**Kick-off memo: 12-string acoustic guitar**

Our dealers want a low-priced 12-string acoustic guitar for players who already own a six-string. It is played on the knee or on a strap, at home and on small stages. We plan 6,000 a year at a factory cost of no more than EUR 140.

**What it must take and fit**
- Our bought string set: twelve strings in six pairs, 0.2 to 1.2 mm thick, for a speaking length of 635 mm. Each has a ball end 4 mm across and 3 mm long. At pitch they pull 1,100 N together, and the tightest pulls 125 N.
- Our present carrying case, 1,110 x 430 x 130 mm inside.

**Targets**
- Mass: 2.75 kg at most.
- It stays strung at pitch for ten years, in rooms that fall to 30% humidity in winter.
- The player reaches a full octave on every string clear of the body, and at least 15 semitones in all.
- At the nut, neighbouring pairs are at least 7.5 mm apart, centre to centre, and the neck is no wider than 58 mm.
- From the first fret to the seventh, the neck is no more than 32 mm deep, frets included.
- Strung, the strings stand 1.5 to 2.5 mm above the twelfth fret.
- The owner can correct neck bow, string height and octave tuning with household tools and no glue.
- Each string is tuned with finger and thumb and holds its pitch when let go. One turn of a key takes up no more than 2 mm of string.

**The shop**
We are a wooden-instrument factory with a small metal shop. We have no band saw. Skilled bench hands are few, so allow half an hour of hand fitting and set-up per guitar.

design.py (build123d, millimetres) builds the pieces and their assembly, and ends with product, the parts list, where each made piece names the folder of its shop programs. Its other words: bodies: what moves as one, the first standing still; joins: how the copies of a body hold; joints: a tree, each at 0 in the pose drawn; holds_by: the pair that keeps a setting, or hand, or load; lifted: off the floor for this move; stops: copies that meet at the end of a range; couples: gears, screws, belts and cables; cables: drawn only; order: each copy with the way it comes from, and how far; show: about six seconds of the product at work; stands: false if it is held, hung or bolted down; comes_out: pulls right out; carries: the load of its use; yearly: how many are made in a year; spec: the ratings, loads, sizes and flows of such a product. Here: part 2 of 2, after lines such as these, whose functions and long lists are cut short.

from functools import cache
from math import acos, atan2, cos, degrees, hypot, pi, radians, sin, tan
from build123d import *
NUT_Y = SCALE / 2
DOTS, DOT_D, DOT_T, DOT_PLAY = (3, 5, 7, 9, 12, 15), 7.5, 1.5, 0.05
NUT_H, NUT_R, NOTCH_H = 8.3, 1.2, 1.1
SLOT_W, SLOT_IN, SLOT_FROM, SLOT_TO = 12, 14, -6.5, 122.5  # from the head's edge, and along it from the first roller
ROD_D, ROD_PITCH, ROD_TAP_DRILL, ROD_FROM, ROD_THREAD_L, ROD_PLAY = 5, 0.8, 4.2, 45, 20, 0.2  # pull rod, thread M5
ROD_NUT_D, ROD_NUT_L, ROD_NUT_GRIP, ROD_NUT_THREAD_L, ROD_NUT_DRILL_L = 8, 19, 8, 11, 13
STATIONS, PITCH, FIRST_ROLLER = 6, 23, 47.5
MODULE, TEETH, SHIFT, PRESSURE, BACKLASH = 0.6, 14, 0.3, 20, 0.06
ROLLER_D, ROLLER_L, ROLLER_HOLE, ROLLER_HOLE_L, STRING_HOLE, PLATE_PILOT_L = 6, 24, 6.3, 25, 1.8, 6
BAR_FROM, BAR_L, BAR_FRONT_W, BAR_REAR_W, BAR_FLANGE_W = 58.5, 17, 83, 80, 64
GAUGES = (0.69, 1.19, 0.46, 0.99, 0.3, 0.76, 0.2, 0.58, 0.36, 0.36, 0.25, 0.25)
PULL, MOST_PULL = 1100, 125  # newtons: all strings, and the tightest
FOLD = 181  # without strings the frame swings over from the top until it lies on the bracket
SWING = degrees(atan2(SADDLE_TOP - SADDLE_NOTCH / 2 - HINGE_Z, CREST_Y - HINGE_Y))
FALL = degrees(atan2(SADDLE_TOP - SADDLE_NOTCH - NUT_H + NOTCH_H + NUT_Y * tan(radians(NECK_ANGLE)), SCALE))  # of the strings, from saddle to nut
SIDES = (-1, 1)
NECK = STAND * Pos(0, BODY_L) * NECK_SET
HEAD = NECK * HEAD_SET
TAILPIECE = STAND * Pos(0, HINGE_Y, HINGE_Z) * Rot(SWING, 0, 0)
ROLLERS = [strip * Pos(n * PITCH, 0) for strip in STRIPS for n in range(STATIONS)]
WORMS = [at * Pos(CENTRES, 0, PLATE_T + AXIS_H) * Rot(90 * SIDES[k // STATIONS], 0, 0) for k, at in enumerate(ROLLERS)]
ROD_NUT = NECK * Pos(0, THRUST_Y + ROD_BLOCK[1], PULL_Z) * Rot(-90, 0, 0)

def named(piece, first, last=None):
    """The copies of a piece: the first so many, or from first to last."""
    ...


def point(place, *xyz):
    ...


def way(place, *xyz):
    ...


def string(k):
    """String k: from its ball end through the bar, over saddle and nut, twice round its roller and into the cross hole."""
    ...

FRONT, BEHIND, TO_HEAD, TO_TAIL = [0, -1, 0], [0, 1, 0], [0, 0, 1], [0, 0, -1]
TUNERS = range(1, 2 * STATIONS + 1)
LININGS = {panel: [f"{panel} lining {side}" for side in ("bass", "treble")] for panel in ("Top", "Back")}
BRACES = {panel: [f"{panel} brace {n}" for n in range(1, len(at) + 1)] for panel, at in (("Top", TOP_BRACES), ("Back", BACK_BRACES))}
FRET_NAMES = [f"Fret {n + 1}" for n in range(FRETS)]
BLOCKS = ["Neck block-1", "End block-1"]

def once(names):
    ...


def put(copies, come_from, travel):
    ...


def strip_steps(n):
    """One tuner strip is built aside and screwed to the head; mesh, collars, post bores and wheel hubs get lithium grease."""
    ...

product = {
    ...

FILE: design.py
    "bodies": {
        "guitar": ["Top-1"],
        "tailpiece": ["Wire frame-1", "String bar-1", *named("Ball end", len(GAUGES))],
        "adjusting nut": ["Adjusting nut-1"],
        **{f"key {k}": [f"Worm-{k}", f"Button-{k}"] for k in TUNERS},
        **{f"roller {k}": [f"Roller-{k}", f"Worm wheel-{k}", f"Wheel screw-{k}"] for k in TUNERS},
    },

    "joins": [
        *[[side, other, "glue"] for side in named("Side", 2) for other in (*BLOCKS, "Top-1", "Back-1")],
        *[[f"{panel}-1", other, "glue"] for panel in LININGS for other in BLOCKS + once(LININGS[panel] + BRACES[panel])],
        *[[lining, side, "glue"] for panel in LININGS for lining, side in zip(once(LININGS[panel]), ("Side-2", "Side-1"))],
        *[[lining, brace, "glue"] for panel in LININGS for lining in once(LININGS[panel]) for brace in once(BRACES[panel])],
        *[[other, "Top-1", "glue"] for other in ("Bridge patch-1", *named("Soundhole pad", 2), "Fingerboard-1")],
        ["Neck-1", "Neck block-1", "glue"],  # the dovetail is first pared by hand until it seats
        *[[other, "Neck-1", "glue"] for other in ("Fingerboard-1", "Heel cap-1", "String nut-1")],
        *[[dot, "Fingerboard-1", "glue"] for dot in named("Dot", len(DOTS))],
        *[[fret, "Fingerboard-1", "glue"] for fret in once(FRET_NAMES)],  # pressed in: the barbs bite into both walls, and glue fills the slot beside the tang
        ["Pull rod-1", "Rod block-1", "weld"],  # a plug weld at the heel end
        *[["Push rod-1", block, "weld"] for block in named("Rod block", 2)],  # butt welds 2 deep across the top and down both sides, dressed flush
        *[[post, f"Tuner plate-{k // (2 * STATIONS) + 1}", "stake"] for k, post in enumerate(named("Worm post", 4 * STATIONS))],
        *[[f"Button-{k}", f"Worm-{k}", "press"] for k in TUNERS],  # on a knurl
        ["Bridge-1", "Top-1", "rests"],  # not by its weight: the strings press it down with 136 N, and it is slid to set the intonation
        ["Saddle-1", "Bridge-1", "press"],  # a push fit: it comes out to be sanded or shimmed, which sets the action
        ["Wire frame-1", "String bar-1", "solder"],  # silver braze along each leg, by torch; the bar holds the legs apart
        ["End pin-1", "End block-1", "glue"],
    ],
    "joints": [
        *[{"name": f"key {k}", "type": "hinge", "on": "guitar", "moves": f"key {k}", "at": point(at), "axis": way(at, 0, 0, 1)} for k, at in zip(TUNERS, WORMS)],
        *[{"name": f"roller {k}", "type": "hinge", "on": "guitar", "moves": f"roller {k}", "at": point(at), "axis": way(at, 0, 0, 1)} for k, at in zip(TUNERS, ROLLERS)],
        {"name": "tailpiece", "type": "hinge", "on": "guitar", "moves": "tailpiece", "at": point(TAILPIECE), "axis": [1, 0, 0], "range": [-SWING, FOLD - SWING], "holds_by": "load", "lifted": True},  # strung, it stays in line with the strings
        {"name": "truss rod", "type": "screw", "on": "guitar", "moves": "adjusting nut", "at": point(ROD_NUT), "axis": way(ROD_NUT, 0, 0, 1), "pitch": ROD_PITCH, "range": [0, 360 * ROD_NUT_GRIP / ROD_PITCH], "comes_out": True},  # it also tightens by half a turn, which bows rods and neck
    ],
    "stops": [{"joint": "tailpiece", "at": -SWING, "between": ["String bar-1", "Top-1"]},
              {"joint": "tailpiece", "at": FOLD - SWING, "between": ["Wire frame-1", "Tail bracket-1"]}],
    "couples": [{"follows": f"roller {k}", "drive": f"key {k}", "ratio": SIDES[k > STATIONS] / TEETH, "between": [f"Worm wheel-{k}", f"Worm-{k}"],
                 "lubricant": "lithium grease"} for k in TUNERS],
    "cables": [string(k) for k in range(len(GAUGES))],
    "order": [
        {"put": BLOCKS},
        put(named("Side", 2), FRONT, 100),
        put(once(LININGS["Top"]), FRONT, 20),
        put(once(LININGS["Back"]), BEHIND, 20),
        {"group": "top", "steps": [{"put": ["Top-1"]}, put([*once(BRACES["Top"]), "Bridge patch-1", *named("Soundhole pad", 2)], BEHIND, 20)]},  # a template places the braces
        put("@top", FRONT, 30),
        {"group": "back", "steps": [{"put": ["Back-1"]}, put(once(BRACES["Back"]), FRONT, 20)]},
        put("@back", BEHIND, 30),  # the closed body is then trimmed flush, rounded, sanded and lacquered
        {"group": "neck", "steps": [
            {"put": ["Neck-1"]},
            {"group": "rods", "steps": [{"put": ["Pull rod-1"]}, put("Rod block-1", way(NECK, 0, -1, 0), 15), put("Push rod-1", way(NECK, 0, 0, 1), 15),
                                        put("Rod block-2", way(NECK, 0, 1, 0), 25), put("Adjusting nut-1", way(NECK, 0, 1, 0), 15)]},
            put("@rods", way(NECK, 0, 0, 1), 20),  # with a greased thread, on dabs of silicone against rattle
            {"group": "board", "steps": [{"put": ["Fingerboard-1"]}, put(once(FRET_NAMES) + named("Dot", len(DOTS)), way(NECK, 0, 0, 1), 10)]},
            put("@board", FRONT, 20)]},
        put("@neck", FRONT, 110),
        put("Heel cap-1", BEHIND, 10),
        put("String nut-1", way(NECK, 0, 0, 1), 15),
        *strip_steps(0),
        *strip_steps(1),
        put("Pickguard-1", FRONT, 15),
        put(named("Pickguard screw", 3), FRONT, 15),
        {"group": "tailpiece", "steps": [{"put": ["Wire frame-1"]}, put("Tail bracket-1", TO_HEAD, 12), put("String bar-1", way(TAILPIECE, 0, 0, 1), 15)]},  # then plated as one
        put("@tailpiece", FRONT, 50),
        put([*named("Bracket screw", 3), "End pin-1"], TO_TAIL, 25),
        {"put": named("Ball end", len(GAUGES)), "path": [way(TAILPIECE, 0, -3, 0), way(TAILPIECE, 0, 0, 15)]},
        {"group": "bridge", "steps": [{"put": ["Bridge-1"]}, put("Saddle-1", FRONT, 10)]},
        put("@bridge", FRONT, 25),
        put("Rod cover-1", way(HEAD, 0, 0, 1), 15),
        put(named("Cover screw", 3), way(HEAD, 0, 0, 1), 15),
    ],
    "carries": [{"on": ["Saddle-1"], "newtons": PULL * (sin(radians(SWING)) + sin(radians(FALL))), "way": BEHIND}],
    "spec": {
        "size": [384, None, 1000],
        "grams": 2100,
        "work": [{"drive": "key 1", "by": "finger", "out": "roller 1", "travel": 360 / TEETH, "newtons": MOST_PULL * (ROLLER_D + max(GAUGES)) / 2}],
        "loads": [{"on": "String bar-1", "newtons": PULL, "way": way(TAILPIECE, 0, 1, 0), "at": point(TAILPIECE, 0, BAR_FROM, 0)},
                  {"on": "Neck-1", "newtons": PULL, "way": way(NECK, 0, -1, 0), "at": point(NECK, 0, NUT_Y, NUT_H)},
                  {"on": "Roller-6", "newtons": MOST_PULL, "way": way(HEAD, 0, -1, 0), "at": point(ROLLERS[5], 0, 0, -SLOT_IN)}],
    },
    "show": [
        {"move": {f"key {k}": 720 for k in TUNERS if k <= STATIONS}, "seconds": 2.5},
        {"move": {f"key {k}": -720 for k in TUNERS if k > STATIONS}, "seconds": 2.5},
        {"move": {f"key {k}": 0 for k in TUNERS}, "seconds": 1.5},
    ],
}
